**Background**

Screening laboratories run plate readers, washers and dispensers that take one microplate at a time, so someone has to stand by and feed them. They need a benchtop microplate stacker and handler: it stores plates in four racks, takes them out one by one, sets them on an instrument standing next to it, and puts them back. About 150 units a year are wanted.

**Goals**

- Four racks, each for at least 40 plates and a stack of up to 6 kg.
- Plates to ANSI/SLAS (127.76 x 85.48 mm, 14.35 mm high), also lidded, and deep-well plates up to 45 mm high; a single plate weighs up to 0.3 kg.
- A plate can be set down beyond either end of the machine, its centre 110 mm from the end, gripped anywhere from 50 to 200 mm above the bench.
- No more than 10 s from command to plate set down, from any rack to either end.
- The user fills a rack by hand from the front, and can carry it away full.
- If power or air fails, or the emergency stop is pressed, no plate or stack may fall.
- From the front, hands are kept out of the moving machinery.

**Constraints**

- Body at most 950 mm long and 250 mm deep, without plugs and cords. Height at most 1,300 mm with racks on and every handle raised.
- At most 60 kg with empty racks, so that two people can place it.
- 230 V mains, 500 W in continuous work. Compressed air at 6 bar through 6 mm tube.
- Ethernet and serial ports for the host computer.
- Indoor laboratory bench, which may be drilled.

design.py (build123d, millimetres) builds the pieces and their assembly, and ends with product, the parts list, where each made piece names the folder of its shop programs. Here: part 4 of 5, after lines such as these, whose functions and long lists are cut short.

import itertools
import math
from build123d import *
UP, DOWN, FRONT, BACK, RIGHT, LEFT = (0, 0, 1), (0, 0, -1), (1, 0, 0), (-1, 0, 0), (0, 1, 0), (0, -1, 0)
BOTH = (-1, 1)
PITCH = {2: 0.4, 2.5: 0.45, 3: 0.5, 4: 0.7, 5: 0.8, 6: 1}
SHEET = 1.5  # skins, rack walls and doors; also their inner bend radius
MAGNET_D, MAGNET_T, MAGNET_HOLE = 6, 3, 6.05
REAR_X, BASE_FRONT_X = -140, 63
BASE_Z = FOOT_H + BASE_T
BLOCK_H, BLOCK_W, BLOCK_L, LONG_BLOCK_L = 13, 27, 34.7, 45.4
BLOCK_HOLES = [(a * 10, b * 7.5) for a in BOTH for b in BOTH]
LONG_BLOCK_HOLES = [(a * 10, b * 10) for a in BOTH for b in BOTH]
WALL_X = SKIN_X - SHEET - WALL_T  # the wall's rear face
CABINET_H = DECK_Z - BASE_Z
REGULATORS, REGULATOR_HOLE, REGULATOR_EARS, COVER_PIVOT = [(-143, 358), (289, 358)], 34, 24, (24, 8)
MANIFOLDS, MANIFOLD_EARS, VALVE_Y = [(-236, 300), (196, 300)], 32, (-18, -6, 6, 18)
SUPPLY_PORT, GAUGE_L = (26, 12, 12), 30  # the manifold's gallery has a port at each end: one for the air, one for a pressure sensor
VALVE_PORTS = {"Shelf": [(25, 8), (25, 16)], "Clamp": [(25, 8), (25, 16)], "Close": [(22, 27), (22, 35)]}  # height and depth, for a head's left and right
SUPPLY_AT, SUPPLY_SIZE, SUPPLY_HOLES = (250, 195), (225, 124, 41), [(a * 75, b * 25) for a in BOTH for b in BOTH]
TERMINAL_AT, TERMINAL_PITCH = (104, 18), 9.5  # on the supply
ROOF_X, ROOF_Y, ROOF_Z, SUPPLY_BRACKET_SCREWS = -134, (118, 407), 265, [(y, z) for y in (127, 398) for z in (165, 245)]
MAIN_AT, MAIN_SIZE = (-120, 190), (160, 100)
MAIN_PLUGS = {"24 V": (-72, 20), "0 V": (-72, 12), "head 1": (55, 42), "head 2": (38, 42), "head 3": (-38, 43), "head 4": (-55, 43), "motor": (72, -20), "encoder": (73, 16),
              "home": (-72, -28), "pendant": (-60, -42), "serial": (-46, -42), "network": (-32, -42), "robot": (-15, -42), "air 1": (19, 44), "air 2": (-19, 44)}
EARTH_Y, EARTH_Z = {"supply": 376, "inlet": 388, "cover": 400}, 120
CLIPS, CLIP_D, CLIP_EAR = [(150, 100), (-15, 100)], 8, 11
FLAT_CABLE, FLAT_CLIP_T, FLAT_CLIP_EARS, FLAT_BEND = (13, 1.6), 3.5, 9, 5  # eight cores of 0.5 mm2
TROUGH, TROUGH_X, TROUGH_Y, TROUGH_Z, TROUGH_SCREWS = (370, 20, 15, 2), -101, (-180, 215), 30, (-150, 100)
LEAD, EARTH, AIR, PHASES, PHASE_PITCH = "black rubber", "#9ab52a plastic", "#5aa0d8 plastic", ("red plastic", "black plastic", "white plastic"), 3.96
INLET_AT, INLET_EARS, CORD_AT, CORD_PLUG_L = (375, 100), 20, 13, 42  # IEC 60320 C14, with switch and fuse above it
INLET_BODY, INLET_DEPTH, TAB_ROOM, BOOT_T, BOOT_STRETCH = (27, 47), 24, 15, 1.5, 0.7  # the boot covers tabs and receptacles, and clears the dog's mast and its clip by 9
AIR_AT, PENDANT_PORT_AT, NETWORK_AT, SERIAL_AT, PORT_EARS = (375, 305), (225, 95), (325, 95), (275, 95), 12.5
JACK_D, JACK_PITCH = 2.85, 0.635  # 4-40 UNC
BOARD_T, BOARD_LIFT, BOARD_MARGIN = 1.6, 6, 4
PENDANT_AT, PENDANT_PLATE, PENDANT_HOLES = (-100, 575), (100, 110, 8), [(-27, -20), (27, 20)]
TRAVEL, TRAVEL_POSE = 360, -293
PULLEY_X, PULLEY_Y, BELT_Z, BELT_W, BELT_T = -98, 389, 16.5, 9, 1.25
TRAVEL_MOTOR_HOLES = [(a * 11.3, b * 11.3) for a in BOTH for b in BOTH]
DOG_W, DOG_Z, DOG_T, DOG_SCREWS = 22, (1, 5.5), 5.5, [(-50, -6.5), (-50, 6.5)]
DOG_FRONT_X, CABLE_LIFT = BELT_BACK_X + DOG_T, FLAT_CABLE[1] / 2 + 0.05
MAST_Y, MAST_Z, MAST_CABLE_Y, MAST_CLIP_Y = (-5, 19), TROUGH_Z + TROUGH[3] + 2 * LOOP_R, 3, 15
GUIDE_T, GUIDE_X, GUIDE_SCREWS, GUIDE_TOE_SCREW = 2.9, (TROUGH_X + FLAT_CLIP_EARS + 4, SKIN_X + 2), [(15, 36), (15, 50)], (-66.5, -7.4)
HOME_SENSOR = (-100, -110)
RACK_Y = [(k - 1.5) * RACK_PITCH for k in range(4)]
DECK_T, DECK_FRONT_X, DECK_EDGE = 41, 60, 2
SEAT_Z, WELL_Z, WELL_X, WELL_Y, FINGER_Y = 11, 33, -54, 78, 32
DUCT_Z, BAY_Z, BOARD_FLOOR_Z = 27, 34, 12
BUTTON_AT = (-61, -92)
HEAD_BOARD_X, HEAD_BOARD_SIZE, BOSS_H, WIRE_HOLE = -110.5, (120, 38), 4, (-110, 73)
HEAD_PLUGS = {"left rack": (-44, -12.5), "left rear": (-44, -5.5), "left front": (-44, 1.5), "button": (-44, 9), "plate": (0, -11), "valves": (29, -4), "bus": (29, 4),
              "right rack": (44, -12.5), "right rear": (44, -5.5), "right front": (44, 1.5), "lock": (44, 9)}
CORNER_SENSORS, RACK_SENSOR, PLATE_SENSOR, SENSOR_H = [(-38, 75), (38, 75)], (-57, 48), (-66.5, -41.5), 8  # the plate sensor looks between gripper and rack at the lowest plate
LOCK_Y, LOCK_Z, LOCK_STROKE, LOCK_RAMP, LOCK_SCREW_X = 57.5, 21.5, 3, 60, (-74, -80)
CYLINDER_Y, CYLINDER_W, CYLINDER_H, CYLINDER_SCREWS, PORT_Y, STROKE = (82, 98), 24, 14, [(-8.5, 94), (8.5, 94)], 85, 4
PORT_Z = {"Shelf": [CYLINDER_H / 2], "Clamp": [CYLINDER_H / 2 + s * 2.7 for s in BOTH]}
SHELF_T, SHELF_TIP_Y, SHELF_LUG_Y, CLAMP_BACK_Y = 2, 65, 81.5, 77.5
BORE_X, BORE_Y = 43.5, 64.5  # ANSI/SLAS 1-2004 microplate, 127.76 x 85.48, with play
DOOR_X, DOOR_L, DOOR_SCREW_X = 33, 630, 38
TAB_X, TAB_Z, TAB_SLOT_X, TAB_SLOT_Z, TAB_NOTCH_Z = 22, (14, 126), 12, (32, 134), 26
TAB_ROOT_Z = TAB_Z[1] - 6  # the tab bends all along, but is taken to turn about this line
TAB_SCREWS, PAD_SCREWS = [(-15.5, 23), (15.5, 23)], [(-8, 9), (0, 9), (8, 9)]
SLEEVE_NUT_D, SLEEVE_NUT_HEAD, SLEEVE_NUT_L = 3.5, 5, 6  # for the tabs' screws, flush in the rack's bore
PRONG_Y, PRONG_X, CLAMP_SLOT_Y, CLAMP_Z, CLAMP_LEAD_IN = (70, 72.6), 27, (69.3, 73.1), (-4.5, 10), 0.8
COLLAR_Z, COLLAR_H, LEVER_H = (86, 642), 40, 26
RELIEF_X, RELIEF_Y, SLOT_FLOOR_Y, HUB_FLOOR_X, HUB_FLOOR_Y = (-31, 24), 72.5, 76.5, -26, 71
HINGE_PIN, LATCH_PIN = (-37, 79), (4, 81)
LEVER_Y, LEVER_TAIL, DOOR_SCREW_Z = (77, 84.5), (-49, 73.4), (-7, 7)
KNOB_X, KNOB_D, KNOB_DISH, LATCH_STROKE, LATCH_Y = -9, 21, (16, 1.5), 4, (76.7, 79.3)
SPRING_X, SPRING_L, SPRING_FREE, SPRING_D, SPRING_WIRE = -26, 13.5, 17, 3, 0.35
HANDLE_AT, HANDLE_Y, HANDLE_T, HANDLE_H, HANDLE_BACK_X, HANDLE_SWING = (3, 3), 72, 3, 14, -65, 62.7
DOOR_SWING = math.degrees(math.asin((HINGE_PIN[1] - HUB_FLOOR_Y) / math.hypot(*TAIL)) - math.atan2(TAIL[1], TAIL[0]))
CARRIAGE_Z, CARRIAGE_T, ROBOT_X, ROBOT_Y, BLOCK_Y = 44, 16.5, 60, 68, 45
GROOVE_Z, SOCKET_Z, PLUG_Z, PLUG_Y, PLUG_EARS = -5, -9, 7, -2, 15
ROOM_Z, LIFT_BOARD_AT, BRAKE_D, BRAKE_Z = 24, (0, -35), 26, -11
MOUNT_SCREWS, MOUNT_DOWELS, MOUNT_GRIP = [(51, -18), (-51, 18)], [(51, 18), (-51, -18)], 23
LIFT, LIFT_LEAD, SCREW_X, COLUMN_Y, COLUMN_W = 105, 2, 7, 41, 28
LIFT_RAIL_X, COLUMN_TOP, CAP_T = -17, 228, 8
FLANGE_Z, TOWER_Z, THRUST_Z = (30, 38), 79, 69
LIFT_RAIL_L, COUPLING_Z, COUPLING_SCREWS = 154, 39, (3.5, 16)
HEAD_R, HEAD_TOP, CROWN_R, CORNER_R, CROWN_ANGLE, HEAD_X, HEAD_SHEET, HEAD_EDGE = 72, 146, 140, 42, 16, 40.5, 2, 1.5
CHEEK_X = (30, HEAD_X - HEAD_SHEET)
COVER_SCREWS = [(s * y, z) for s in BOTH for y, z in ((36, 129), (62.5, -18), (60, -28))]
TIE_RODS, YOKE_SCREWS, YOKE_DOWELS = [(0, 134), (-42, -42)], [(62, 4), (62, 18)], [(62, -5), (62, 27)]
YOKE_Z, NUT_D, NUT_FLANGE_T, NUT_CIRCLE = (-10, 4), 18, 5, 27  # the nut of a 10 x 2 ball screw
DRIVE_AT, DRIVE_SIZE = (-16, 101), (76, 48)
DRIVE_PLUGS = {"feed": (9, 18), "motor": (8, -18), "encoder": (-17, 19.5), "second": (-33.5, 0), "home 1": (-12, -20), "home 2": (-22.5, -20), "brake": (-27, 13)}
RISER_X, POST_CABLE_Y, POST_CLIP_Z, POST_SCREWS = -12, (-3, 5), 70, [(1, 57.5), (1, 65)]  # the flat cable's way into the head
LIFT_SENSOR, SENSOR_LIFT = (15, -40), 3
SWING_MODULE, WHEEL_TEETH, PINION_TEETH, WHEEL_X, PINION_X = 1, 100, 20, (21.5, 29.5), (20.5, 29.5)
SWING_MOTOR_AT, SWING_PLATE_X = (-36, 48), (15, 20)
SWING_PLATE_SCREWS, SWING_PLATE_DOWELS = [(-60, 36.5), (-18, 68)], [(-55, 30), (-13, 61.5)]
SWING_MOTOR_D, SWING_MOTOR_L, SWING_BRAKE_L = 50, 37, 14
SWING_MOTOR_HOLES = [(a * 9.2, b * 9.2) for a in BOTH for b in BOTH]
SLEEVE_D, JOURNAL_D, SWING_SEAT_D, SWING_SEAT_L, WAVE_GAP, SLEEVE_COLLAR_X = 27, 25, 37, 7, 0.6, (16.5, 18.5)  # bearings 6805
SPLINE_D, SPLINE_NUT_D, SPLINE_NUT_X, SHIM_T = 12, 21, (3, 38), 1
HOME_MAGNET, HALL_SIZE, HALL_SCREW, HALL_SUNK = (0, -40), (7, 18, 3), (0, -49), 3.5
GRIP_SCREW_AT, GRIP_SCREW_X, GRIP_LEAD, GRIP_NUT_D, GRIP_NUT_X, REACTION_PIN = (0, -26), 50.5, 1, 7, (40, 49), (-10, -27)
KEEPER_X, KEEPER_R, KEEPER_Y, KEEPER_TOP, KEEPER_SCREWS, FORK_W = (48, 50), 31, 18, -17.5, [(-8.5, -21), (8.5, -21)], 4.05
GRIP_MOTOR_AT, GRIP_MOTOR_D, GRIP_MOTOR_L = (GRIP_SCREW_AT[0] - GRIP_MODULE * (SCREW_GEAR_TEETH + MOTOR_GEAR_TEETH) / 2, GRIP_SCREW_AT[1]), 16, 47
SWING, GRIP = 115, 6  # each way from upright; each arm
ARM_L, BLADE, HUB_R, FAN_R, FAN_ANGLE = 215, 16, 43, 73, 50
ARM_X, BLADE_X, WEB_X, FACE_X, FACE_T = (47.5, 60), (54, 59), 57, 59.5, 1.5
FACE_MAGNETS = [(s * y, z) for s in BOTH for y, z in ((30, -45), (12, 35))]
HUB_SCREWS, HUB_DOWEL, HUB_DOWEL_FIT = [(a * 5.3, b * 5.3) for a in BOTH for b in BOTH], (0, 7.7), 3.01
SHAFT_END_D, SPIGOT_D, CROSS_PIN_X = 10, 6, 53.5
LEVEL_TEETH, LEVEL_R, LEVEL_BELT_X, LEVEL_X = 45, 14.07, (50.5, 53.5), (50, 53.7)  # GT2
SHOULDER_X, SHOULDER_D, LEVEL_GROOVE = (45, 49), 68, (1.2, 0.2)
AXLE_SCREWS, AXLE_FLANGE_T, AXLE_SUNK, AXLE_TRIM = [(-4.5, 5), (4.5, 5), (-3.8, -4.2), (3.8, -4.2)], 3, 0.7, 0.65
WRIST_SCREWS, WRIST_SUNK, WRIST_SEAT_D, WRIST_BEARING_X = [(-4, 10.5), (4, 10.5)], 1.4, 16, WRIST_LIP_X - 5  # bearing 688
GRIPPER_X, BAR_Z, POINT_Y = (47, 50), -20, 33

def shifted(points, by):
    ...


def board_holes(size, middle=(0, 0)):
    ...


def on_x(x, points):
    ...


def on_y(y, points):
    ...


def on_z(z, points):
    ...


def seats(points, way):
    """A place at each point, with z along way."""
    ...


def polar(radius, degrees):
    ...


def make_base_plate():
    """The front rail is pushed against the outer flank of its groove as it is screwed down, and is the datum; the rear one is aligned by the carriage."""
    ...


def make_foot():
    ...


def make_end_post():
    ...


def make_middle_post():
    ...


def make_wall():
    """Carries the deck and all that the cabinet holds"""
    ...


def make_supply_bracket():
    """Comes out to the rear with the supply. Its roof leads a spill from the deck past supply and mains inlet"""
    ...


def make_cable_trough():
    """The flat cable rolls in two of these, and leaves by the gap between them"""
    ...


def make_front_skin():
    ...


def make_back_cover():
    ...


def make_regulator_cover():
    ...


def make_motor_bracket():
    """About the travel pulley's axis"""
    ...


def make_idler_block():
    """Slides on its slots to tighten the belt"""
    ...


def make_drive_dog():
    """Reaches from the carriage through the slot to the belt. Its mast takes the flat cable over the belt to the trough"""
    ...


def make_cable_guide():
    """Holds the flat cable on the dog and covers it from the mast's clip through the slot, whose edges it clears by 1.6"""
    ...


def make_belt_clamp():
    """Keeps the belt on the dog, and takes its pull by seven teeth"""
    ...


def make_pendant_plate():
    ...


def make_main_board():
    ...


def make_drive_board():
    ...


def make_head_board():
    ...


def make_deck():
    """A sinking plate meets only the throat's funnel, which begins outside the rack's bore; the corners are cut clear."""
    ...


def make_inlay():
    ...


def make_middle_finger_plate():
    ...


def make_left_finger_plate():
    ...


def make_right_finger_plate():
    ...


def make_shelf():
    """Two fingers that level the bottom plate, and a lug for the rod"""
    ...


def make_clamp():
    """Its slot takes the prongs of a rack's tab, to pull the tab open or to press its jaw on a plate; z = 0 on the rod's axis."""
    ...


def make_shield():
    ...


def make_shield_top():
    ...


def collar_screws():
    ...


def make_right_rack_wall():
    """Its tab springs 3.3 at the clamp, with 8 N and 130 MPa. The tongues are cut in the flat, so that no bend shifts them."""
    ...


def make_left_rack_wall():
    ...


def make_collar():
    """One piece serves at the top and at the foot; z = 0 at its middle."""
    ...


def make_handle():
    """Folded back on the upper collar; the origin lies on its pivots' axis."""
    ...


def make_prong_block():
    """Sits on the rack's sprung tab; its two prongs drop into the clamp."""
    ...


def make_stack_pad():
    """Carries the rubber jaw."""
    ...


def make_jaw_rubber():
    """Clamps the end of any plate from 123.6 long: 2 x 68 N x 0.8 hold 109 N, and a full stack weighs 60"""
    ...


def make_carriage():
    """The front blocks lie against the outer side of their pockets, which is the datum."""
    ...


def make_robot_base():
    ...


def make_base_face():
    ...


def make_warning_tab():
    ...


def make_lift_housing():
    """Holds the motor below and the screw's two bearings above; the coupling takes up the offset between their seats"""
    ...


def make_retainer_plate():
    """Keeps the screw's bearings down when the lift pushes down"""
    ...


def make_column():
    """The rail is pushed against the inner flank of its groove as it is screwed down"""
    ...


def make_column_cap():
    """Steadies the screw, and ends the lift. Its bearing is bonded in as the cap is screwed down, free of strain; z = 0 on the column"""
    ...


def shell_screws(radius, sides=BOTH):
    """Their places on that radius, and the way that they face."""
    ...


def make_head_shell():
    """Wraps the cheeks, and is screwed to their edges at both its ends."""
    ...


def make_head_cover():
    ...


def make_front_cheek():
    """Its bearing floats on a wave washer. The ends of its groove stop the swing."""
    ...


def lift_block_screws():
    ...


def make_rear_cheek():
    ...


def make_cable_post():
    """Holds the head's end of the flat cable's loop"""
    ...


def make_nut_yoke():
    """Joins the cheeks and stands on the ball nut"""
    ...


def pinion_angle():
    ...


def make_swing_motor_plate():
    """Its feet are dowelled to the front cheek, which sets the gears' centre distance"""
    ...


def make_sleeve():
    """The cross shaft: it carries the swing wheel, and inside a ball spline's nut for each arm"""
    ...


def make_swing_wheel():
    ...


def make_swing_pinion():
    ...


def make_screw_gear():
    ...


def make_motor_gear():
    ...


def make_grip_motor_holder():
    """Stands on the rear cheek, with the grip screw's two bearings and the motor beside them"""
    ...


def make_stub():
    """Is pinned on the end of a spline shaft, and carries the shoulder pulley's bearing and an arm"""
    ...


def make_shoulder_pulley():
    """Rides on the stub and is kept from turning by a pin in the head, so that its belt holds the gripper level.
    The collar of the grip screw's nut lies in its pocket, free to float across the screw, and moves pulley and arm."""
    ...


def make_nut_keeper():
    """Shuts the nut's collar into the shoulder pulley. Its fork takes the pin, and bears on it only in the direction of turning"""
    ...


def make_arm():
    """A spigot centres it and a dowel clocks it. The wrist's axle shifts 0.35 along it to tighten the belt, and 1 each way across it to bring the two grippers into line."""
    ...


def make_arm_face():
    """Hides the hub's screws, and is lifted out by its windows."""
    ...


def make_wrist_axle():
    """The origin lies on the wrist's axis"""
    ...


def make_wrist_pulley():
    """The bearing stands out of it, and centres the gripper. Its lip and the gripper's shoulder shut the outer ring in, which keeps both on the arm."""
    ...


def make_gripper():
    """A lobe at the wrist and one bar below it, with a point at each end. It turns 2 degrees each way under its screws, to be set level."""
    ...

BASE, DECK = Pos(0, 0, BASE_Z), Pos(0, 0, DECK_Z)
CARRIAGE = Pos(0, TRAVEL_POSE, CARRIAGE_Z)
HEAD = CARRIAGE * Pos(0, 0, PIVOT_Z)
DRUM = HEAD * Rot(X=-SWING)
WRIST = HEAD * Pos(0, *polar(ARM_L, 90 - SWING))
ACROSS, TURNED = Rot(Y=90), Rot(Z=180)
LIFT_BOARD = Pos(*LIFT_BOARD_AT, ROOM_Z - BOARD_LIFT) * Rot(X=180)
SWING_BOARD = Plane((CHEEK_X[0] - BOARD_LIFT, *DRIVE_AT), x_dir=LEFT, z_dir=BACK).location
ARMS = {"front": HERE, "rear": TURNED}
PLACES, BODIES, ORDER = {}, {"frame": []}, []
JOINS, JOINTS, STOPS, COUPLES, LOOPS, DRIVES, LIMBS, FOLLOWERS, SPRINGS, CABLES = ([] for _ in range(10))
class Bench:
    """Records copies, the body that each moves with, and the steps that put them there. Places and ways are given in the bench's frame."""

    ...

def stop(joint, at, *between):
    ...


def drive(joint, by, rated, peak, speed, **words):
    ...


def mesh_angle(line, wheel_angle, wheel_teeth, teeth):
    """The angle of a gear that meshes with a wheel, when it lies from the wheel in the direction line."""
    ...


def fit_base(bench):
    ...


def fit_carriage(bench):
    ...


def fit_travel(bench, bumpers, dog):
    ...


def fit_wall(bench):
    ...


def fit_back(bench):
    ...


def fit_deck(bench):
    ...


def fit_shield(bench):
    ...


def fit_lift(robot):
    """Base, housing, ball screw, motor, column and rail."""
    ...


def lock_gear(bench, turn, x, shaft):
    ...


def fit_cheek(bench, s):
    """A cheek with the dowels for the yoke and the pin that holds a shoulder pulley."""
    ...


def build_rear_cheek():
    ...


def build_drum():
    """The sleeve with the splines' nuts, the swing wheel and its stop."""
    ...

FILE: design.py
def build_front_cheek(drum, wheel):
    front, inner = Bench([], HEAD, "head"), CHEEK_X[0]
    name = fit_cheek(front, 1)
    front.dowels("4x16", on_x(CHEEK_X[1] - 0.5, SWING_PLATE_DOWELS), BACK, name)
    front.put("Hall switch", way=BACK)  # finds the wheel's magnet with the arms upright
    front.screws("Sunk", 2, 6, on_x(inner + HALL_SUNK - HALL_SIZE[2], [HALL_SCREW]), BACK)
    front.put("Wave washer", Pos(inner + SWING_SEAT_L, 0) * ACROSS, BACK)
    front.take("drum", drum, BACK)
    motor, turn = front.aside(), mesh_angle(pinion_angle(), -SWING, WHEEL_TEETH, PINION_TEETH)
    motor.put("Swing motor plate")
    servo = motor.unit({"Swing servo": "head", "Swing servo shaft": "swing pinion"}, Pos(SWING_PLATE_X[0], *SWING_MOTOR_AT) * ACROSS, BACK, turn=turn)
    motor.screws("Sunk", 3, 10, on_x(SWING_PLATE_X[1], shifted(SWING_MOTOR_HOLES, SWING_MOTOR_AT)), FRONT)
    output = motor.at(HEAD * Pos(0, *SWING_MOTOR_AT), "swing pinion")
    pinion = output.put("Swing pinion", Rot(X=turn), FRONT)
    lock_gear(output, turn, PINION_X, 6)
    front.take("swing motor", motor, BACK, 100)
    front.screws("Cap", 4, 12, on_x(inner + 4, SWING_PLATE_SCREWS), FRONT)
    holes = board_holes(DRIVE_SIZE, DRIVE_AT)
    front.put_all("Board spacer", seats(on_x(inner, holes), BACK), BACK)
    front.put("Drive board", SWING_BOARD, BACK)
    front.screws("Cap", 3, 12, on_x(inner - BOARD_LIFT - BOARD_T, holes), BACK)
    output.joint("swing pinion", "hinge", "head", (WHEEL_X[0], 0, 0), FRONT)
    COUPLES.append({"follows": "swing pinion", "drive": "swing", "ratio": -WHEEL_TEETH / PINION_TEETH, "between": [pinion, wheel]})
    drive("swing", servo, 3, 7, 150, brake=True)  # 0.1 N m x 7 x 5, 86 % efficient; the brake holds 2.1 N m, and level arms with a plate ask 0.93
    return front


def fit_stub(head, side, s, spline_nut):
    """An arm's spline shaft with stub and shoulder pulley. The nut is run on by sixths of a turn until the arm is centred, and the pulley is drawn out over its collar."""
    facing, shoulder, grip = head.at(HEAD * ARMS[side]), f"{side} shoulder", "grip" if s > 0 else "rear grip"
    arm = Bench([], DRUM * Rot(Y=90 - 90 * s), f"{side} arm")
    stub = arm.at(DRUM * ARMS[side]).put("Stub")
    arm.bearing("6802", Pos(SHOULDER_X[0], 0) * ACROSS, BACK, arm.body, shoulder, stub, f"Shoulder pulley-{len(PLACES['Stub'])}")
    shim = arm.put("Stub shim", Pos(SHOULDER_X[0] - SHIM_T, 0) * ACROSS, BACK)
    arm.put("Spline shaft", way=BACK)
    arm.dowels("3x20", [(CROSS_PIN_X, -10, 0)], RIGHT, stub)
    arm.at(facing.frame, shoulder).put("Shoulder pulley", way=FRONT)
    arm.at(DRUM * ARMS[side]).dowels("3x6", on_x(WEB_X - 3.7, [HUB_DOWEL]), FRONT, stub)
    facing.take(f"{side} stub", arm, FRONT)
    outside = facing.at(facing.frame * Pos(0, *GRIP_SCREW_AT), shoulder)
    nut = outside.put(f"{'Right' if s > 0 else 'Left'}-hand nut", way=FRONT)
    clip = outside.at(body="grip screw").put("E-clip", Pos(GRIP_NUT_X[1], 0) * Rot(X=180) * ACROSS, DOWN, 20)
    facing.at(body=shoulder).put("Nut keeper", way=FRONT)
    facing.at(body=shoulder).screws("Sunk", 2, 5, on_x(KEEPER_X[1], KEEPER_SCREWS), FRONT)
    facing.joint(grip, "slide", "sleeve", (sum(SPLINE_NUT_X) / 2, 0, 0), BACK, [0, GRIP], moves=arm.body)
    head.joint(shoulder, "hinge", arm.body, (s * SHOULDER_X[0], 0, 0), FRONT)
    LOOPS.append({"between": [shoulder, "head"], "type": "slot", "at": facing.point((sum(KEEPER_X) / 2, *REACTION_PIN)), "axis": list(UP), "along": list(FRONT)})
    stop(grip, 0, nut, clip)
    stop(grip, GRIP, shim, spline_nut)


def fit_head(head):
    inner = CHEEK_X[0]
    head.take("rear cheek", build_rear_cheek(), BACK, 120)
    head.screws("Cap", 3, 8, on_x(-inner - 5, lift_block_screws()), BACK)
    head.screws("Cap", 4, 12, on_x(-inner - 4, YOKE_SCREWS), BACK)
    drum, wheel, nuts = build_drum()
    head.take("front cheek", build_front_cheek(drum, wheel), FRONT, 120)
    head.screws("Cap", 4, 12, on_x(inner + 4, YOKE_SCREWS + TIE_RODS), FRONT)
    head.put("Head shell", way=FRONT, travel=120)
    for points, way in shell_screws(HEAD_R):
        head.screws("Sunk", 2.5, 6, points, way)
    for turn in ARMS.values():
        head.at(HEAD * turn).put("Head cover", way=FRONT)
        head.at(HEAD * turn).screws("Sunk", 2.5, 8, on_x(HEAD_X, COVER_SCREWS), FRONT)
    return nuts


def fit_arm(robot, side, number):
    """The belt goes on the shoulder pulley first, and the arm over both. The wrist, held level, then goes into the belt's far end.
    Both grippers are laid against a straight gauge before their axles' screws are tightened."""
    body, hand = f"{side} arm", f"{side} gripper"
    outside = robot.at(DRUM * ARMS[side], body)
    belt = outside.put("Level belt", way=FRONT, travel=20)
    arm = outside.aside()
    name = arm.put("Arm")
    magnets = [arm.put("Magnet", Pos(point) * ACROSS, FRONT, join=(name, "glue")) for point in on_x(FACE_X - MAGNET_T, FACE_MAGNETS)]
    axle = arm.put("Wrist axle", Pos(0, 0, ARM_L), BACK)
    arm.screws("Button", 2.5, 4, on_x(BLADE_X[1] - AXLE_SUNK, shifted(AXLE_SCREWS, (0, ARM_L))), FRONT)
    arm.put("Thrust washer", seats([(BLADE_X[0], 0, ARM_L)], BACK)[0], BACK)  # takes the grip's moment off the bearing
    outside.take(body, arm, FRONT)
    outside.screws("Sunk", 3, 6, on_x(FACE_X, HUB_SCREWS), FRONT)
    wrist = Bench([], WRIST * ARMS[side], hand)
    pulley = wrist.put("Wrist pulley")
    wrist.bearing("688", Pos(WRIST_BEARING_X, 0) * ACROSS, BACK, body, hand, axle, pulley, ("glue", "press"))
    gripper = wrist.put("Gripper", way=BACK)
    wrist.screws("Button", 2.5, 5, on_x(GRIPPER_X[0] + WRIST_SUNK, WRIST_SCREWS), BACK)
    for place in seats([(GRIPPER_X[1], s * POINT_Y, BAR_Z) for s in BOTH], FRONT):
        wrist.put("Grip point", place, FRONT, join=(gripper, "press"))
    outside.take(f"{side} wrist", wrist, BACK, 30)
    face = outside.put("Arm face", way=FRONT)
    JOINS.extend([face, magnet, "magnet"] for magnet in magnets)
    robot.at(WRIST).joint(f"{side} wrist", "hinge", body, ((ARMS[side] * Pos(LEVEL_X[0], 0)).position.X, 0, 0), FRONT, moves=hand)
    COUPLES.append({"follows": f"{side} wrist", "drive": f"{side} shoulder", "between": [pulley, f"Shoulder pulley-{number}"], "belt": belt})


def fit_robot(bench):
    robot = bench.at(CARRIAGE, "carriage")
    lift = robot.aside()
    fit_lift(lift)
    nuts = fit_head(lift.at(HEAD, "head"))
    robot.take("robot", lift, UP)
    robot.screws("Cap", 6, 35, on_z(MOUNT_GRIP, MOUNT_SCREWS), UP)
    for number, (side, s, nut) in enumerate(zip(ARMS, BOTH[::-1], nuts), 1):
        fit_stub(robot.at(HEAD, "head"), side, s, nut)
        fit_arm(robot, side, number)
    for s in BOTH:
        robot.put("Warning tab", Pos(0, s * (ROBOT_Y + 0.5)), (0, s, 0), join=("Robot base-1", "glue"))


def fit_door(rack, side, s, collars):
    """One side's levers, door and latch. Levers and door are the same on both sides, turned over."""
    body, latch = f"door {side}", f"latch {side}"
    over = lambda z: rack.frame * Pos(0, 0, z) * Rot(X=90 - 90 * s)
    door = Bench([], over(sum(COLLAR_Z) / 2), body)
    door.put("Door")
    lower, upper = door.at(over(COLLAR_Z[0])), door.at(over(COLLAR_Z[1]))
    levers = lower.put("Lower lever", way=RIGHT), upper.put("Upper lever", way=RIGHT)
    for level in (lower, upper):
        level.screws("Sunk", 2, 6, [(DOOR_SCREW_X, BORE_Y, z) for z in DOOR_SCREW_Z], LEFT)
    bolt = lower.at(body=latch)
    knob = bolt.put("Latch knob", seats([(KNOB_X, LATCH_Y[1], 0)], RIGHT)[0], RIGHT)
    spring = lower.put("Latch spring", Pos(SPRING_X, LATCH_PIN[1]) * ACROSS, LEFT)
    plate = bolt.put("Latch plate", Plane((0, LATCH_Y[0], 0), x_dir=FRONT, z_dir=RIGHT).location, LEFT)
    bolt.screws("Sunk", 2, 6, [(KNOB_X, LATCH_Y[0], 0)], LEFT)
    rack.take(body, door, (0, s, 0))
    catch, *_ = [rack.put("Dowel 3x40", Pos(x, s * y, COLLAR_Z[k] - COLLAR_H / 2), UP, join=(collars[k], "press")) for k, (x, y) in ((0, LATCH_PIN), (0, HINGE_PIN), (1, HINGE_PIN))]
    lower.joint(latch, "slide", body, (KNOB_X, LATCH_PIN[1], 0), BACK, [0, LATCH_STROKE])
    lower.joint(body, "hinge", rack.body, (*HINGE_PIN, 0), UP, [0, round(DOOR_SWING, 2)], after={latch: LATCH_STROKE}, holds_by=[plate, catch])
    stop(body, round(DOOR_SWING, 2), levers[0], collars[0])
    for at in (0, LATCH_STROKE):
        stop(latch, at, knob, levers[0])
    SPRINGS.append({"copy": spring, "from": [body, lower.point((SPRING_X, LATCH_PIN[1], 0))], "to": [latch, lower.point((SPRING_X + SPRING_L, LATCH_PIN[1], 0))]})


def fit_rack(bench, k, clamps):
    name = f"rack {k + 1}"
    rack = Bench([], DECK * Pos(0, RACK_Y[k], SEAT_Z), name)
    collars = [rack.put("Collar", Pos(0, 0, COLLAR_Z[0]))]
    for s, side in zip(BOTH, ("left", "right")):
        half = rack.aside()
        wall, tab = half.put(f"{side.title()} rack wall"), half.at(rack.frame * Rot(Z=90 - 90 * s))
        carried = [tab.put("Prong block", way=RIGHT), *tab.put_all("Sleeve nut", seats(on_y(BORE_Y, TAB_SCREWS), LEFT), LEFT, 20),
                   *tab.screws("Button", 2.5, 5, on_y(PRONG_Y[1], TAB_SCREWS), RIGHT), pad := tab.put("Stack pad", way=LEFT, travel=20),
                   *tab.screws("Sunk", 2.5, 8, on_y(BORE_Y, PAD_SCREWS), LEFT), tab.put("Jaw rubber", way=LEFT, travel=20, join=(pad, "glue"))]
        rack.take(f"{side} side of {name}", half, FRONT, 120)
        limb, lever = f"tab {k + 1} {side}", SEAT_Z + TAB_ROOT_Z - 1.5 * CYLINDER_H - CLAMP_Z[1]
        LIMBS.append({"name": limb, "of": wall, "box": [[-TAB_X, s * BORE_Y - 2, 0], [TAB_X, s * BORE_Y + 2, TAB_ROOT_Z]], "at": tab.point((0, BORE_Y, TAB_ROOT_Z)),
                      "axis": tab.way(FRONT), "range": [0, round(math.degrees(STROKE / lever), 1)], "with": carried})
        FOLLOWERS.append({"joint": limb, "between": [carried[0], clamps[f"{k + 1} {side}"]], "pushed": True})
    collars.append(rack.put("Collar", Pos(0, 0, COLLAR_Z[1]), UP))
    for s in BOTH:
        rack.screws("Sunk", 2, 6, on_y(s * BORE_Y, collar_screws()), (0, -s, 0))
    pivot = (HANDLE_AT[0], 0, COLLAR_Z[1] + HANDLE_AT[1])
    handle = rack.at(body=f"handle {k + 1}").put("Handle", Pos(pivot), UP)
    for s in BOTH:
        rack.put("Shoulder screw", seats([(pivot[0], s * RELIEF_Y, pivot[2])], (0, -s, 0))[0], (0, -s, 0), 20)
    for s, side in zip(BOTH, ("left", "right")):
        fit_door(rack, f"{k + 1} {side}", s, collars)
    rack.joint(f"handle {k + 1}", "hinge", name, pivot, RIGHT, [0, HANDLE_SWING], holds_by="hand")
    for at in (0, HANDLE_SWING):
        stop(f"handle {k + 1}", at, handle, collars[1])
    rack.joint(name, "slide", "frame", (0, 0, 0), UP, [0, 50], comes_out=True, holds_by=[f"Lock pin-{k + 1}", wall], after={f"lock {k + 1}": LOCK_STROKE})
    stop(name, 0, wall, "Deck-1")
    bench.take(name, rack, UP)
    bench.steps[-1]["aside"] = {f"Lock pin-{k + 1}": [-LOCK_STROKE, 0, 0]}

def lay_out():
    bench = Bench(ORDER, BASE)
    bumpers, dog = fit_base(bench), fit_carriage(bench)
    fit_robot(bench)
    fit_travel(bench, bumpers, dog)
    fit_wall(bench)
    clamps = fit_deck(bench)
    fit_back(bench)
    fit_shield(bench.at(DECK))
    for k in range(len(RACK_Y)):
        fit_rack(bench, k, clamps)


def copies(name, piece):
    return [place * piece for place in PLACES[name]]


# ---------------------------------------------------------------- Cables and air lines

def cable(d, finish, *runs, radius=None):
    """Each run is a bench and the corners of a way that is fixed on its body; between two runs the cable hangs free."""
    through = []
    for bench, corners in runs:
        points = [Vector(bench.point(corner)) for corner in corners]
        legs = [b - a for a, b in zip(points, points[1:])]
        wanted = [0, *[(radius or 4 * d) * math.tan(math.radians(a.get_angle(b)) / 2) for a, b in zip(legs, legs[1:])], 0]
        room = [min(1, (leg.length - 0.2) / (wanted[k] + wanted[k + 1] or 0.1)) for k, leg in enumerate(legs)]
        bend = [length * min(room[max(k - 1, 0):k + 1]) for k, length in enumerate(wanted)]
        for k, leg in enumerate(legs):
            way = leg.normalized()
            for point in (points[k] + way * bend[k], points[k + 1] - way * bend[k + 1]):
                through.append([bench.body, [round(v, 2) for v in point], [round(v, 3) for v in way]])
    CABLES.append({"d": d, "finish": finish, "through": through})


def to_main(plug, lane):
    """The last two corners of a cable that ends at a plug of the main board."""
    y, z = MAIN_AT[0] - MAIN_PLUGS[plug][0], MAIN_AT[1] + MAIN_PLUGS[plug][1]
    return [(lane, y, z), (WALL_X - BOARD_LIFT - BOARD_T, y, z)]


def to_head(plug, height):
    x, y = HEAD_BOARD_X - HEAD_PLUGS[plug][1], HEAD_PLUGS[plug][0]
    return [(x, y, height), (x, y, BOARD_FLOOR_Z + BOSS_H + BOARD_T)]


def to_drive(board, plug, lane, pin=0):
    """The last two corners of a cable that ends at a plug of a drive board; pin is the way along the plug."""
    u, v = DRIVE_PLUGS[plug]
    return [tuple((board * Pos(u + pin, v, BOARD_T + height)).position) for height in (lane, 0)]


def wire_cabinet(base):
    terminal = lambda k, lane: [(x, SUPPLY_AT[0] + TERMINAL_AT[0], SUPPLY_AT[1] + TERMINAL_PITCH * k) for x in (WALL_X - SHEET - TERMINAL_AT[1] + 2, lane)]
    snout = REAR_X + INLET_DEPTH + TAB_ROOM / 2
    inlet = lambda y: [(REAR_X + INLET_DEPTH, y, INLET_AT[1] + 12), (snout, y, INLET_AT[1] + 12)]
    ring = lambda name, x=WALL_X - 2.3: [(x, EARTH_Y[name], EARTH_Z + 26), (x, EARTH_Y[name], EARTH_Z + 16)]
    (y, z), floor = INLET_AT, 3.3 - BASE_Z
    cable(6.5, LEAD, (base, [(REAR_X - CORD_PLUG_L, y, z - CORD_AT), (-215, y, z - CORD_AT), (-225, y + 50, floor), (-225, y + 130, floor)]))
    for k, y, colour in ((-4, INLET_AT[0] - 7, "brown"), (-3, INLET_AT[0], "blue")):
        end = terminal(k, snout)[::-1]
        cable(2.2, f"{colour} plastic", (base, [*inlet(y), (snout, y, end[0][2]), *end]))
    cable(2.2, EARTH, (base, [*inlet(INLET_AT[0] + 7), (snout, INLET_AT[0] + 7, EARTH_Z + 26), *ring("inlet")]))
    start = terminal(-2, -100)
    cable(2.2, EARTH, (base, [*start, (-100, EARTH_Y["supply"], start[0][2]), (-100, EARTH_Y["supply"], EARTH_Z + 26), *ring("supply")]))
    cable(2.2, EARTH, (base, [*ring("cover", REAR_X + SHEET + 2.3)[::-1], (-120, EARTH_Y["cover"], 220), (-95, EARTH_Y["cover"], 220), (-95, EARTH_Y["cover"], EARTH_Z + 26), *ring("cover")]))
    for k, plug, colour in ((0, "0 V", "black"), (2, "24 V", "red")):  # 4 mm2
        start, end = terminal(k, -121), to_main(plug, -108)
        cable(4, f"{colour} plastic", (base, [*start, (-121, 110, start[0][2]), (-108, 60, end[0][2]), *end]))
    cable(5, LEAD, (base, [(-105, 20 - PULLEY_Y, 135), (-105, -300, 135), *to_main("motor", -105)]))
    cable(3, LEAD, (base, [(PULLEY_X, 18 - PULLEY_Y, 161), (PULLEY_X, -330, 161), *to_main("encoder", PULLEY_X)]))
    cable(1.2, LEAD, (base, [(HOME_SENSOR[0] - 6, HOME_SENSOR[1], 4), (-128, HOME_SENSOR[1], 4), (-128, HOME_SENSOR[1], 120), *to_main("home", -128)]))
    for k, ((y, z), level) in enumerate(zip(MANIFOLDS, (260, 288)), 1):  # the first lead goes under its manifold, the second over the supply's roof
        x, y, z, end = WALL_X - SUPPLY_PORT[2], y - SUPPLY_PORT[0] - GAUGE_L, z + SUPPLY_PORT[1], to_main(f"air {k}", -96)
        cable(2.5, LEAD, (base, [(x, y, z), (x, y - 15, z), (-96, y - 15, level), (-96, end[0][1], level), *end]))
    # The ports' leads are clipped to the wall in one bundle, above the mast.
    (first, height), (last, _) = CLIPS
    for plug, (y, z), depth, angle in (("pendant", PENDANT_PORT_AT, 16, 180), ("serial", SERIAL_AT, 12, 60), ("network", NETWORK_AT, 20, -60)):
        end, (across, up) = to_main(plug, -102), polar(2.1, angle)
        x, level = WALL_X - CLIP_D / 2 - 1.2 + across, height + up
        cable(3.5, "grey plastic", (base, [(REAR_X + depth, y, z), (-102, y, z), (x, y - 45, level), (x, last - 20, level), (-102, end[0][1], level), *end]))
    (y, z), (box_x, box_y), floor = PENDANT_PORT_AT, PENDANT_AT, 2.6 - BASE_Z
    cable(5, LEAD, (base, [(REAR_X - 38, y, z), (-215, y, z), (-225, y + 55, floor), (-215, box_y - 75, floor), (-200, box_y, -3.5), (box_x - 59, box_y, -3.5)]))
    # The flat cable goes under the belt to its clip, rolls in the troughs, and is folded on the mast to go down the dog in its guide. It is drawn round
    t, start, carriage = CABLE_LIFT, to_main("robot", -120)[::-1], base.at(BASE * Pos(0, TRAVEL_POSE), "carriage")
    gap, down, rise, groove, y = (sum(TROUGH_Y)) / 2, DOG_FRONT_X + t, GUIDE_X[1] + FLAT_BEND, CARRIAGE_Z - BASE_Z + GROOVE_Z + 2.6, MAST_CABLE_Y
    cable(FLAT_CABLE[1], "grey plastic",
          (base, [*start, (-120, -45, 70), (-120, -45, t), (TROUGH_X, -45, t), (TROUGH_X, gap, t), (TROUGH_X, gap, TROUGH_Z + TROUGH[3] + t), (TROUGH_X, gap + 25, TROUGH_Z + TROUGH[3] + t)]),
          (carriage, [(TROUGH_X, MAST_CLIP_Y + 12, MAST_Z + t), (TROUGH_X, y, MAST_Z + t), (down, y, MAST_Z + t), (down, y, DOG_Z[1] + t), (rise, y, DOG_Z[1] + t), (rise, y, groove),
                      (-24, y, groove), (-14, y + 9, groove - 1.4), (0, y + 9, groove - 1.4), (0, PLUG_Y + 5, groove - 1.4)]), radius=FLAT_BEND)


def pipe_air(base):
    (y, z), x = AIR_AT, REAR_X + 24
    (left, height), (right, _) = REGULATORS
    port = WALL_X - 40
    cable(6, AIR, (base, [(x, y, z + 12), (x, y, height), (port, right + 15, height)]))
    cable(6, AIR, (base, [(x, y - 12, z), (x, y - 30, z), (-124, y - 70, z), (-124, 130, z), (-108, 70, z), (-108, left + 55, z), (port, left + 55, height), (port, left + 15, height)]))
    for (y, z), (v, w) in zip(REGULATORS, MANIFOLDS):
        cable(6, AIR, (base, [(port, y - 15, z), (port, y - 38, z), (WALL_X - 12, v + 51, w + 12), (WALL_X - 12, v + 26, w + 12)]))


def wire_head(head, k):
    middle, level = MANIFOLDS[k // 2][0] - RACK_Y[k], MANIFOLDS[0][1] - CABINET_H
    valves, top, high = [middle + y for y in VALVE_Y[k % 2 * 2:][:2]], level + 25, DUCT_Z - 0.8
    lines = zip(VALVE_PORTS, PORT_Z["Shelf"] + [CYLINDER_H + z for z in PORT_Z["Clamp"]], (valves[0], valves[1], valves[1]), (-80.5, -84.5, -88.5))
    for (line, z, valve, x), (n, s) in itertools.product(lines, enumerate(BOTH)):
        (height, row), drop = VALVE_PORTS[line][n], top + (14 if abs(valve - s * 80) > 30 else 42)
        way = [(-CYLINDER_W / 2 - 6.5, PORT_Y, z), (-23, PORT_Y, z), (-30, 83.5, z), (-42, 83.5, z), (-54, 80, z), (x, 80, z), (x, 80, drop)]
        cable(3, AIR, (head, [*[(u, s * v, w) for u, v, w in way], (WALL_X - row, valve, top + 14), (WALL_X - row, valve, level + height)]))
    for s, side in zip(BOTH, ("left", "right")):
        here = lambda *corners: [(x, s * y, z) for x, y, z in corners]
        end = to_head(f"{side} rack", DUCT_Z - 4)
        cable(1.2, LEAD, (head, [*here((RACK_SENSOR[0] - 6, RACK_SENSOR[1], DUCT_Z - 4), (-82, RACK_SENSOR[1], DUCT_Z - 4)), *end]))
        end = to_head(f"{side} rear", high)
        cable(1.2, LEAD, (head, [*here((-41, 78.5, 3), (-51, 78.5, 3), (-66, 68, high), (-86, 68, high), (end[0][0], 64, high)), *end]))
        end = to_head(f"{side} front", high)
        cable(1.2, LEAD, (head, [*here((38, 81, 4), (38, 85.7, 4), (22, 85.7, 4), (22, 84.5, 31.5), (-13, 84.5, 31.5), (-24, 84, high), (-44, 82, high), (-60, 72, high),
                                       (-86, 70, high), (end[0][0], 65.5, high)), *end]))
    cable(1.2, LEAD, (head, [(PLATE_SENSOR[0] - 6, PLATE_SENSOR[1], DUCT_Z - 4), (-89, PLATE_SENSOR[1], DUCT_Z - 4), (-89, 0, high), *to_head("plate", high)]))
    end = to_head("lock", high - 1.3)
    for s, colour in zip(BOTH, ("red", "black")):
        y, pin = LOCK_Y + 1.5 * s, [(x - 0.6 * s, v + s, z) for x, v, z in end]
        cable(1, f"{colour} plastic", (head, [(-70, y, 18.5), (-82, y, 18.5), (-92, y, high - 1.3), (pin[0][0], y, high - 1.3), *pin]))
    end = to_head("button", high)
    cable(1.2, LEAD, (head, [(*BUTTON_AT, DECK_T - 26), (*BUTTON_AT, 10), (-70, -74, 10), (-86, -73, high), (end[0][0], -73, high), *end]))
    x, y = WIRE_HOLE
    drop = top + (10 if abs(valves[0] - y) > 30 else 42)
    cable(3, LEAD, (head, [*to_head("valves", 33)[::-1], (x + 2.5, y, 33), (x + 2.5, y, drop), (x + 2.5, valves[0], top + 10), (x + 2.5, valves[0], top - 3)]))
    end = [(u, v - RACK_Y[k], w - CABINET_H) for u, v, w in to_main(f"head {k + 1}", -117.5)]
    level = ROOF_Z + 4 * k + 6 - CABINET_H if RACK_Y[k] > 0 else end[0][2]  # those from the right pass over the supply's roof
    way = [(-117.5, y, level), (-117.5, end[0][1], level), *end] if RACK_Y[k] > 0 else [(-117.5, y, level), *end]
    cable(3.5, "grey plastic", (head, [*to_head("bus", 33)[::-1], (x - 2.5, y, 33), (x - 2.5, y, -16), (-117.5, y, -46), *way]))


def wire_robot(robot):
    head, t, motor = robot.at(HEAD, "head"), CABLE_LIFT, (SCREW_X, COLUMN_Y)
    # In the base: the feed, 0.5 mm2 a core, and the lift motor's phases of 0.5 mm2, its encoder and Hall sensors, and its brake.
    end = to_drive(LIFT_BOARD, "feed", 19)
    cable(4, LEAD, (robot, [(-4, PLUG_Y - 5, 1.5), (-4, -22, 1.5), *end]))
    for k, colour in zip((-1, 0, 1), PHASES):
        end = to_drive(LIFT_BOARD, "motor", 10 - 2.2 * k, PHASE_PITCH * k)
        cable(1.6, colour, (robot, [*on_z(end[0][2], shifted([polar(21.5, -45), polar(31, -45)], motor) + [(29, end[0][1])]), *end]))
    end = to_drive(LIFT_BOARD, "encoder", 14.5)
    cable(3, LEAD, (robot, [*on_z(12, shifted([polar(21.5, -60), polar(34, -60)], motor)), (24, -8, end[0][2]), (24, -40, end[0][2]), *end]))
    end = to_drive(LIFT_BOARD, "brake", 15)
    cable(2, LEAD, (robot, [*on_z(end[0][2], shifted([polar(BRAKE_D / 2, -45), polar(38, -45)], motor) + [(34, end[0][1])]), *end]))
    # The flat cable goes up the column's side to the cap, and rolls in an arch between that clip and the head's.
    up, down, under = COLUMN_Y - COLUMN_W / 2 - t, POST_CABLE_Y[1] + t, POST_SCREWS[0][1] - 11
    cable(FLAT_CABLE[1], "grey plastic",
          (robot, [(-4, PLUG_Y + 5, 1.5), (-4, 8, 1.5), (RISER_X, 20.5, 1.5), (RISER_X, 20.5, FLANGE_Z[1]), (RISER_X, up, FLANGE_Z[1] + 20), (RISER_X, up, COLUMN_TOP + CAP_T)]),
          (head, [(RISER_X, down, POST_CLIP_Z + 5), (RISER_X, down, under), (RISER_X, -8.5, under), (RISER_X, -8.5, 100), *to_drive(SWING_BOARD, "feed", 34)]))
    # In the head: the swing motor with its brake, the grip motor with its encoder, and the two home sensors.
    for k, colour in zip((-1, 0, 1), PHASES):
        end = to_drive(SWING_BOARD, "motor", 40 + 2.2 * k, PHASE_PITCH * k)
        cable(1.6, colour, (head, [*on_x(end[0][0], shifted([polar(SWING_MOTOR_D / 2, 70)], SWING_MOTOR_AT)), *end]))
    end = to_drive(SWING_BOARD, "brake", 49)
    cable(2, LEAD, (head, [*on_x(end[0][0], shifted([polar(BRAKE_D / 2, 60), polar(50, 60)], SWING_MOTOR_AT)), *end]))
    end = to_drive(SWING_BOARD, "encoder", 42)
    cable(3, LEAD, (head, [*on_x(end[0][0], [(SWING_MOTOR_AT[0], SWING_MOTOR_AT[1] + SWING_MOTOR_D / 2), (SWING_MOTOR_AT[0], end[0][2])]), *end]))
    y, z = GRIP_MOTOR_AT
    cable(2.5, LEAD, (head, [*on_x(-22, [(y - GRIP_MOTOR_D / 2, z), (-52, z), (-63, 0), (-63, 75)]), (4, -55, DRIVE_AT[1]), *to_drive(SWING_BOARD, "second", 18.4)]))
    x = CHEEK_X[0] + HALL_SUNK - HALL_SIZE[2] / 2
    cable(1.2, LEAD, (head, [*on_x(x, [(0, -54), (0, -57.5)]), *on_x(26, [(0, -63), (-25, -61), (-47, -47), (-67.5, -10), (-67.5, 72)]), (12, -50, 76), *to_drive(SWING_BOARD, "home 1", 10)]))
    (y, z), end = LIFT_SENSOR, to_drive(SWING_BOARD, "home 2", 8)
    cable(1.2, LEAD, (head, [*on_x(-25, [(y + 3, z + 3), (y + 3, end[0][2]), (0, end[0][2])]), (6, 0, end[0][2]), *end]))


def lay_cables():
    base = Bench([], BASE)
    wire_cabinet(base)
    pipe_air(base)
    for k, y in enumerate(RACK_Y):
        wire_head(base.at(DECK * Pos(0, y)), k)
    wire_robot(base.at(CARRIAGE, "carriage"))


# ---------------------------------------------------------------- The product

ALU, ALU_SHEET, ALU_HARD, ACETAL = "aluminium 6061-T6", "aluminium 5052-H32", "aluminium 7075-T6", "acetal (POM)"
STAINLESS, STAINLESS_BAR = "stainless steel 304", "stainless steel 303"
STEEL_SHEET, ALU_CHANNEL, BRONZE, JAW_RUBBER = "steel DC01", "aluminium 6063-T6", "phosphor bronze", "rubber EPDM"
WHITE, DARK_GREY, BLUE_GREY, SILVER = "#e4e6ea paint", "#66666a paint", "#848d96 paint", "#9a9ca2 paint"
SATIN, PLAIN, BLACK, ORANGE, STEEL, POLISHED = "#c4c5c4 anodised aluminium", "aluminium", "#161618 anodised aluminium", "#d9742b anodised aluminium", "stainless steel", "#3b3431 polished stainless steel"
STANDARDS = {"Cap": "ISO4762", "Sunk": "ISO10642", "Button": "ISO7380", "Set": "ISO4026"}


def made(name, material, finish):
    return {name: {"folder": name.lower().replace(" ", "_"), "material": material, "finish": finish}}


def thread(d, start, end, male=False, pitch=None):
    return {"male": male, "d": d, "pitch": pitch or PITCH[d], "from": list(start), "to": list(end)}


def tapped(d, points, z0, z1):
    return [thread(d, (x, y, z0), (x, y, z1)) for x, y in points]


def bought(what, material, finish, grams, threads=(), **words):
    return {"bought": what, "material": material, "finish": finish, "grams": grams, **({"threads": list(threads)} if threads else {}), **words}


def standard_parts():
    """Screws, dowels and bearings, by their names."""
    parts = {}
    for name in PLACES:
        kind, *words = name.split()
        if kind in STANDARDS:
            parts[name] = {"bought": f"{STANDARDS[kind]} {words[1]}", "finish": STEEL}
        elif kind == "Dowel":
            parts[name] = {"bought": f"ISO2338 {words[0]}"}
        elif kind == "Bearing":
            parts[name] = {"bought": f"BEARING {words[0]}"}
    return parts


def bought_units():
    travel_servo = "brushless servo gearmotor 24 V 100 W, 0.32 N m, 6 A, encoder, Hall sensors, planetary gearbox 3:1"
    lift_servo = "flat brushless servo motor 24 V 60 W, 0.12 N m, 4800 rpm, 3 A, encoder, Hall sensors, spring brake 24 V 0.06 N m"
    swing_servo = "flat brushless servo gearmotor 24 V 40 W, 0.1 N m, 2.3 A, encoder, Hall sensors, planetary gearbox 7:1, 15 arcmin, spring brake 24 V 0.06 N m"
    grip_motor = "DC gear motor 16 x 47, 24 V 3 W, 150 rpm, 0.09 N m, encoder"
    ball_screw, lead_screw = "ball screw and nut 10 x 2, thread 146 long, ends to drawing, 2.4 kN", "lead screw 5 x 1, right and left hand, ends to drawing, with two bronze nuts with hexagon collar"
    cylinder = "flat air cylinder 10 x 4, non-rotating rod, spring extended, port M3"
    clamp_cylinder = "flat air cylinder 12 x 4, oval piston, non-rotating rod, double acting, ports M3"
    lock, idler = "solenoid latch 24 V 3 W, stroke 3, spring return, bevelled bolt", "idler pulley HTD 3M, 30 teeth, 9 mm belt, on ball bearings"
    button, pendant = "panel push button 16 mm, momentary, light ring 24 V, with lead", "emergency stop station 68 x 68, 40 mm head, 2 NC, 3 A, with gland"
    rod_thread = lambda tip: [thread(3, (0, tip, CYLINDER_H / 2), (0, tip + 7, CYLINDER_H / 2))]
    port_threads = lambda name: [thread(3, (-CYLINDER_W / 2, PORT_Y, z), (4 - CYLINDER_W / 2, PORT_Y, z)) for z in PORT_Z[name]]
    panel_thread = [thread(12, (0, 0, 0), (0, 0, -16), True, 1)]
    return {
        "Travel rail": bought("profile rail miniature 12, 860 long", "bearing steel", "#7c766c steel", 560),
        "Lift rail": bought("profile rail miniature 12, 154 long", "bearing steel", "ground steel", 100),
        "Travel block": bought("ball guide block for profile rail miniature 12, standard, 2.84 kN", "bearing steel", "ground steel", 34, tapped(3, BLOCK_HOLES, BLOCK_H, BLOCK_H - 4)),
        "Lift block": bought("ball guide block for profile rail miniature 12, long, 3.72 kN", "bearing steel", "ground steel", 54, tapped(3, LONG_BLOCK_HOLES, BLOCK_H, BLOCK_H - 4)),
        "Travel servo": bought(travel_servo, "aluminium", "black paint", 820, tapped(3, TRAVEL_MOTOR_HOLES, 0, 8)),
        "Travel servo shaft": bought(travel_servo, "steel", "steel", 16),
        "Travel pulley": bought("toothed pulley HTD 3M-30, flanges 33, hub 18, bore 8", "aluminium", "aluminium", 24, [thread(3, (4, 0, 10), (9, 0, 10))]),
        "Idler": bought(idler, "aluminium", "aluminium", 20),
        "Idler axle": bought(idler, "steel", "steel", 9),
        "Travel belt": bought("timing belt HTD 3M, 9 wide, endless, 1647 long", "rubber", "black rubber", 36, flexible=True),
        "Level belt": bought("timing belt GT2, 3 wide, endless, 520 long", "rubber", "black rubber", 2, flexible=True),
        "Travel bumper": bought("polyurethane bumper 18 x 9, 90 Shore A, bonded on a steel sleeve 6 x 5, for M4", "rubber", "black rubber", 3),
        "Lift bumper": bought("polyurethane buffer ring 11 x 19 x 12", "rubber", "black rubber", 3),
        "Upper lift bumper": bought("polyurethane buffer ring 19 x 25 x 11, 90 Shore A", "rubber", "black rubber", 3),
        "Lift servo": bought(lift_servo, "steel", "black paint", 170),
        "Lift servo shaft": bought(lift_servo, "steel", "steel", 5.5),
        "Coupling": bought("beam coupling 14 x 20, bores 5, set screws", "aluminium", "aluminium", 7, [thread(3, (0, -2.5, z), (0, -7, z)) for z in COUPLING_SCREWS]),
        "Ball screw": bought(ball_screw, "bearing steel", "bright steel", 90, [thread(10, (0, 0, 1), (0, 0, 147), True, LIFT_LEAD), thread(6, (0, 0, -10), (0, 0, -16), True, 0.75)]),
        "Ball nut": bought(ball_screw, "bearing steel", "grey steel", 60, [thread(10, (0, 0, -NUT_FLANGE_T), (0, 0, 23), pitch=LIFT_LEAD)]),
        "Shim ring": bought("shim ring 6 x 8.5 x 1", "steel", "steel", 0.2),
        "Nut M6x0.75": {"bought": "ISO4035 M6x0.75"},
        "Nut M4": {"bought": "ISO4032 M4"},
        "Sleeve nut": bought("countersunk sleeve nut M2.5 x 6, hexagon socket", "stainless steel", STEEL, 0.3, [thread(2.5, (0, 0, -SLEEVE_NUT_L), (0, 0, 4 - SLEEVE_NUT_L))]),
        "Lock nut M3": {"bought": "ISO10511 M3"},
        "Washer M5": {"bought": "ISO7089 M5"},
        "Spring washer M4": {"bought": "DIN137 M4"},
        "Earth stud": {"bought": "STUD M4x8"},
        "Magnet": {"bought": "MAGNET 6x3"},
        "Thrust washer": bought("PTFE shim washer 10 x 26 x 0.25", "PTFE", "white plastic", 0.3),
        "P-clip": bought("nylon P-clip 8 mm, 10 wide, M4, black", "PA6", "black plastic", 0.8),
        "Flat cable clip": bought("nylon clamp for flat cable 13 x 1.6, two M3", "PA6", "black plastic", 0.5),
        "Swing servo": bought(swing_servo, "steel", "black paint", 290, tapped(3, SWING_MOTOR_HOLES, 0, -7)),
        "Swing servo shaft": bought(swing_servo, "steel", "steel", 6),
        "Grip gearmotor": bought(grip_motor, "steel", "nickel", 45),
        "Grip gearmotor shaft": bought(grip_motor, "steel", "steel", 1),
        "Grip screw": bought(lead_screw, "stainless steel", STEEL, 19),
        "Right-hand nut": bought(lead_screw, "bronze", "bronze", 2.1),
        "Left-hand nut": bought(lead_screw, "bronze", "bronze", 2.1),
        "Grip point": bought("knurled cone-point pin 3 x 5.5, 60 degrees", "stainless steel", STEEL, 0.3),
        "Spline nut": bought("ball spline nut 12, 21 x 35, keyway 3, light preload, retained balls, 28 N m", "bearing steel", "ground steel", 60),
        "Spline shaft": bought("ball spline shaft 12, ends to drawing", "bearing steel", "ground steel", 41),
        "Key 3x16": bought("parallel key DIN6885 A 3 x 3 x 16, steel C45", "steel C45", "bright steel", 1.08),
        "Key 3x10": bought("parallel key DIN6885 A 3 x 3 x 10, steel C45", "steel C45", "bright steel", 0.66),
        "Stub shim": bought("shim ring DIN988 10 x 16 x 1", "steel", "steel", 1),
        "Wave washer": bought("wave spring washer 31 x 36.6, free height 2, 40 N at 0.6", "spring steel", "steel", 0.8),
        "Swing buffer": bought("polyurethane buffer ring 4 x 8 x 4", "rubber", "black rubber", 0.2),
        "E-clip": {"bought": "DIN6799 3.2"},
        "Sensor spacer": bought("spacer sleeve 2.7 x 5 x 3", "aluminium", "aluminium", 0.1),
        "Standoff M3x30": bought("hexagon standoff M3 x 30, male-female, brass", "brass", "brass", 6.5, [thread(3, (0, 0, 0), (0, 0, -6), True), *tapped(3, [(0, 0)], TROUGH_Z, TROUGH_Z - 8)]),
        "Standoff M4x60": bought("hexagon standoff M4 x 60, female-female, brass", "brass", "brass", 16, tapped(4, [(0, 0)], 0, 12) + tapped(4, [(0, 0)], 60, 48)),
        "Board spacer": bought("spacer sleeve 3.2 x 6 x 6", "aluminium", "aluminium", 0.3),
        "Shoulder screw": bought("precision shoulder screw M3 x 4, shoulder 4 x 4, with locking patch", "stainless steel", STEEL, 1.2, [thread(3, (0, 0, 0), (0, 0, -4), True)]),
        "Sensor": bought("miniature infrared reflex sensor 24 V, 10 mA", "PBT", "black plastic", 2),
        "Hall switch": bought("flat Hall effect proximity sensor 24 V, 10 mA, 4 mT", "PBT", "black plastic", 0.8),
        "Shelf cylinder": bought(cylinder, "aluminium", "aluminium", 13, port_threads("Shelf")),
        "Shelf rod": bought(cylinder, "stainless steel", STEEL, 3, rod_thread(SHELF_LUG_Y)),
        "Clamp cylinder": bought(clamp_cylinder, "aluminium", "aluminium", 13, port_threads("Clamp")),
        "Clamp rod": bought(clamp_cylinder, "stainless steel", STEEL, 3, rod_thread(CLAMP_BACK_Y)),
        "Barb": bought("barb fitting M3 with seal, for 3 x 2 tube, 10 bar", "brass", "nickel", 0.5, [thread(3, (0, 0, 0), (0, 0, -3), True)]),
        "Lock solenoid": bought(lock, "steel", "zinc steel", 13),
        "Lock pin": bought(lock, "steel", "steel", 2),
        "Release button": bought(button, "stainless steel", STEEL, 16, [thread(16, (0, 0, 0), (0, 0, -15), True, 1)]),
        "Light ring": bought(button, "PC", "#7ddc3a plastic", 0.1),
        "Nut M16x1": bought("panel nut M16 x 1", "brass", "nickel", 2, [thread(16, (0, 0, 0), (0, 0, 3), pitch=1)]),
        "Nut M12x1": bought("panel nut M12 x 1", "brass", "nickel", 4, [thread(12, (0, 0, 0), (0, 0, 4), pitch=1)]),
        "Power supply": bought("enclosed power supply 100 to 240 V AC, 24 V 600 W, 25 A, 225 x 124 x 41, cools itself", "aluminium", "aluminium", 980, tapped(4, SUPPLY_HOLES, 0, 5)),
        "Earth terminal": bought("ring terminal M4", "copper", "tin", 1),
        "Regulator": bought("miniature air regulator with bracket, 0.5 to 7 bar, 6 mm tube", "aluminium", "black plastic", 110),
        "Valve manifold": bought("manifold with two 3/2 and two 5/2 pneumatic solenoid valves, spring return, 24 V 1 W, non-return valves before the 5/2", "aluminium", "aluminium", 280,
                                 [thread(5, SUPPLY_PORT, (SUPPLY_PORT[0] - 6, *SUPPLY_PORT[1:]))]),
        "Pressure sensor": bought("miniature pressure sensor 0 to 10 bar, port M5 with seal, 3.3 V, ratiometric, with lead", "stainless steel", STEEL, 15, [thread(5, (0, 0, 0), (0, 0, -4), True)]),
        "Inlet boot": bought("insulating rubber boot for a fused and switched IEC inlet, 250 V", "rubber EPDM", "black rubber", 14),
        "Mains inlet": bought("IEC appliance inlet with switch and fuse 5 A, C14, 250 V, screwed", "PA6", "black plastic", 30),
        "Mains plug": bought("moulded IEC connector C13 on its mains cord, 250 V 10 A", "PVC", "black plastic", 30),
        "Jack post": bought("D-sub jack screw 4-40 UNC, 4.8 + 8", "brass", "nickel", 1, [thread(JACK_D, (0, 0, 0), (0, 0, -8), True, JACK_PITCH)]),
        "Jack nut": bought("hexagon nut 4-40 UNC, small pattern", "brass", "nickel", 0.2, [thread(JACK_D, (0, 0, 0), (0, 0, 1.6), pitch=JACK_PITCH)]),
        "Network port": bought("RJ45 panel socket with serial device server, 3.3 V, and lead", "PBT", "black plastic", 10),
        "Serial port": bought("D-sub 9 panel socket with lead", "steel", "nickel", 9),
        "Air inlet": bought("bulkhead push-in fitting M12 x 1, 6 mm tube, 10 bar", "brass", "nickel", 18, panel_thread),
        "Air tee": bought("plug-in branch fitting, stem 6, two 6 mm tubes, 10 bar", "PBT", "black plastic", 5),
        "Pendant socket": bought("circular panel socket M12 x 1, 4 pins, 4 A", "brass", "nickel", 14, panel_thread),
        "Pendant plug": bought("circular plug, 4 pins, 4 A", "PBT", "black plastic", 12),
        "Carriage socket": bought("blind-mate socket, 8 pins, 8 A a pin, keyed", "PBT", "black plastic", 5),
        "Robot plug": bought("blind-mate plug, 8 pins, 8 A a pin, keyed", "PBT", "black plastic", 5),
        "Stop box": bought(pendant, "PC", "grey plastic", 70),
        "Stop lid": bought(pendant, "PC", "yellow plastic", 50),
        "Stop button": bought(pendant, "PC", "red plastic", 50),
    }


def both_sides(what, head, value):
    return {f"{what} {head} {side}": value for side in ("left", "right")}


if __name__ == "__main__":
    lay_out()
    lay_cables()
    assembly = Compound(children=[
        *copies("Base plate", make_base_plate()),  # Base plate
        *copies("End post", make_end_post()),  # End post
        *copies("Middle post", make_middle_post()),  # Middle post
        *copies("Foot", make_foot()),  # Foot
        *copies("Drive dog", make_drive_dog()),  # Drive dog
        *copies("Cable guide", make_cable_guide()),  # Cable guide
        *copies("Carriage", make_carriage()),  # Carriage
        *copies("Robot base", make_robot_base()),  # Robot base
        *copies("Base face", make_base_face()),  # Base face
        *copies("Lift housing", make_lift_housing()),  # Lift housing
        *copies("Column", make_column()),  # Column
        *copies("Retainer plate", make_retainer_plate()),  # Retainer plate
        *copies("Nut yoke", make_nut_yoke()),  # Nut yoke
        *copies("Column cap", make_column_cap()),  # Column cap
        *copies("Rear cheek", make_rear_cheek()),  # Rear cheek
        *copies("Cable post", make_cable_post()),  # Cable post
        *copies("Drive board", make_drive_board()),  # Drive board
        *copies("Swing motor plate", make_swing_motor_plate()),  # Swing motor plate
        *copies("Swing pinion", make_swing_pinion()),  # Swing pinion
        *copies("Sleeve", make_sleeve()),  # Sleeve
        *copies("Screw gear", make_screw_gear()),  # Screw gear
        *copies("Grip motor holder", make_grip_motor_holder()),  # Grip motor holder
        *copies("Motor gear", make_motor_gear()),  # Motor gear
        *copies("Swing wheel", make_swing_wheel()),  # Swing wheel
        *copies("Front cheek", make_front_cheek()),  # Front cheek
        *copies("Stub", make_stub()),  # Stub
        *copies("Shoulder pulley", make_shoulder_pulley()),  # Shoulder pulley
        *copies("Nut keeper", make_nut_keeper()),  # Nut keeper
        *copies("Head shell", make_head_shell()),  # Head shell
        *copies("Head cover", make_head_cover()),  # Head cover
        *copies("Wrist pulley", make_wrist_pulley()),  # Wrist pulley
        *copies("Gripper", make_gripper()),  # Gripper
        *copies("Arm", make_arm()),  # Arm
        *copies("Wrist axle", make_wrist_axle()),  # Wrist axle
        *copies("Arm face", make_arm_face()),  # Arm face
        *copies("Warning tab", make_warning_tab()),  # Warning tab
        *copies("Motor bracket", make_motor_bracket()),  # Motor bracket
        *copies("Idler block", make_idler_block()),  # Idler block
        *copies("Belt clamp", make_belt_clamp()),  # Belt clamp
        *copies("Wall", make_wall()),  # Wall
        *copies("Supply bracket", make_supply_bracket()),  # Supply bracket

        *copies("Cable trough", make_cable_trough()),  # Cable trough
        *copies("Main board", make_main_board()),  # Main board
        *copies("Front skin", make_front_skin()),  # Front skin
        *copies("Regulator cover", make_regulator_cover()),  # Regulator cover
        *copies("Deck", make_deck()),  # Deck
        *copies("Left finger plate", make_left_finger_plate()),  # Left finger plate
        *copies("Shelf", make_shelf()),  # Shelf
        *copies("Clamp", make_clamp()),  # Clamp
        *copies("Middle finger plate", make_middle_finger_plate()),  # Middle finger plate
        *copies("Right finger plate", make_right_finger_plate()),  # Right finger plate
        *copies("Head board", make_head_board()),  # Head board
        *copies("Inlay", make_inlay()),  # Inlay
        *copies("Back cover", make_back_cover()),  # Back cover
        *copies("Pendant plate", make_pendant_plate()),  # Pendant plate
        *copies("Shield top", make_shield_top()),  # Shield top
        *copies("Shield", make_shield()),  # Shield
        *copies("Collar", make_collar()),  # Collar
        *copies("Left rack wall", make_left_rack_wall()),  # Left rack wall
        *copies("Prong block", make_prong_block()),  # Prong block
        *copies("Stack pad", make_stack_pad()),  # Stack pad
        *copies("Jaw rubber", make_jaw_rubber()),  # Jaw rubber
        *copies("Right rack wall", make_right_rack_wall()),  # Right rack wall
        *copies("Handle", make_handle()),  # Handle
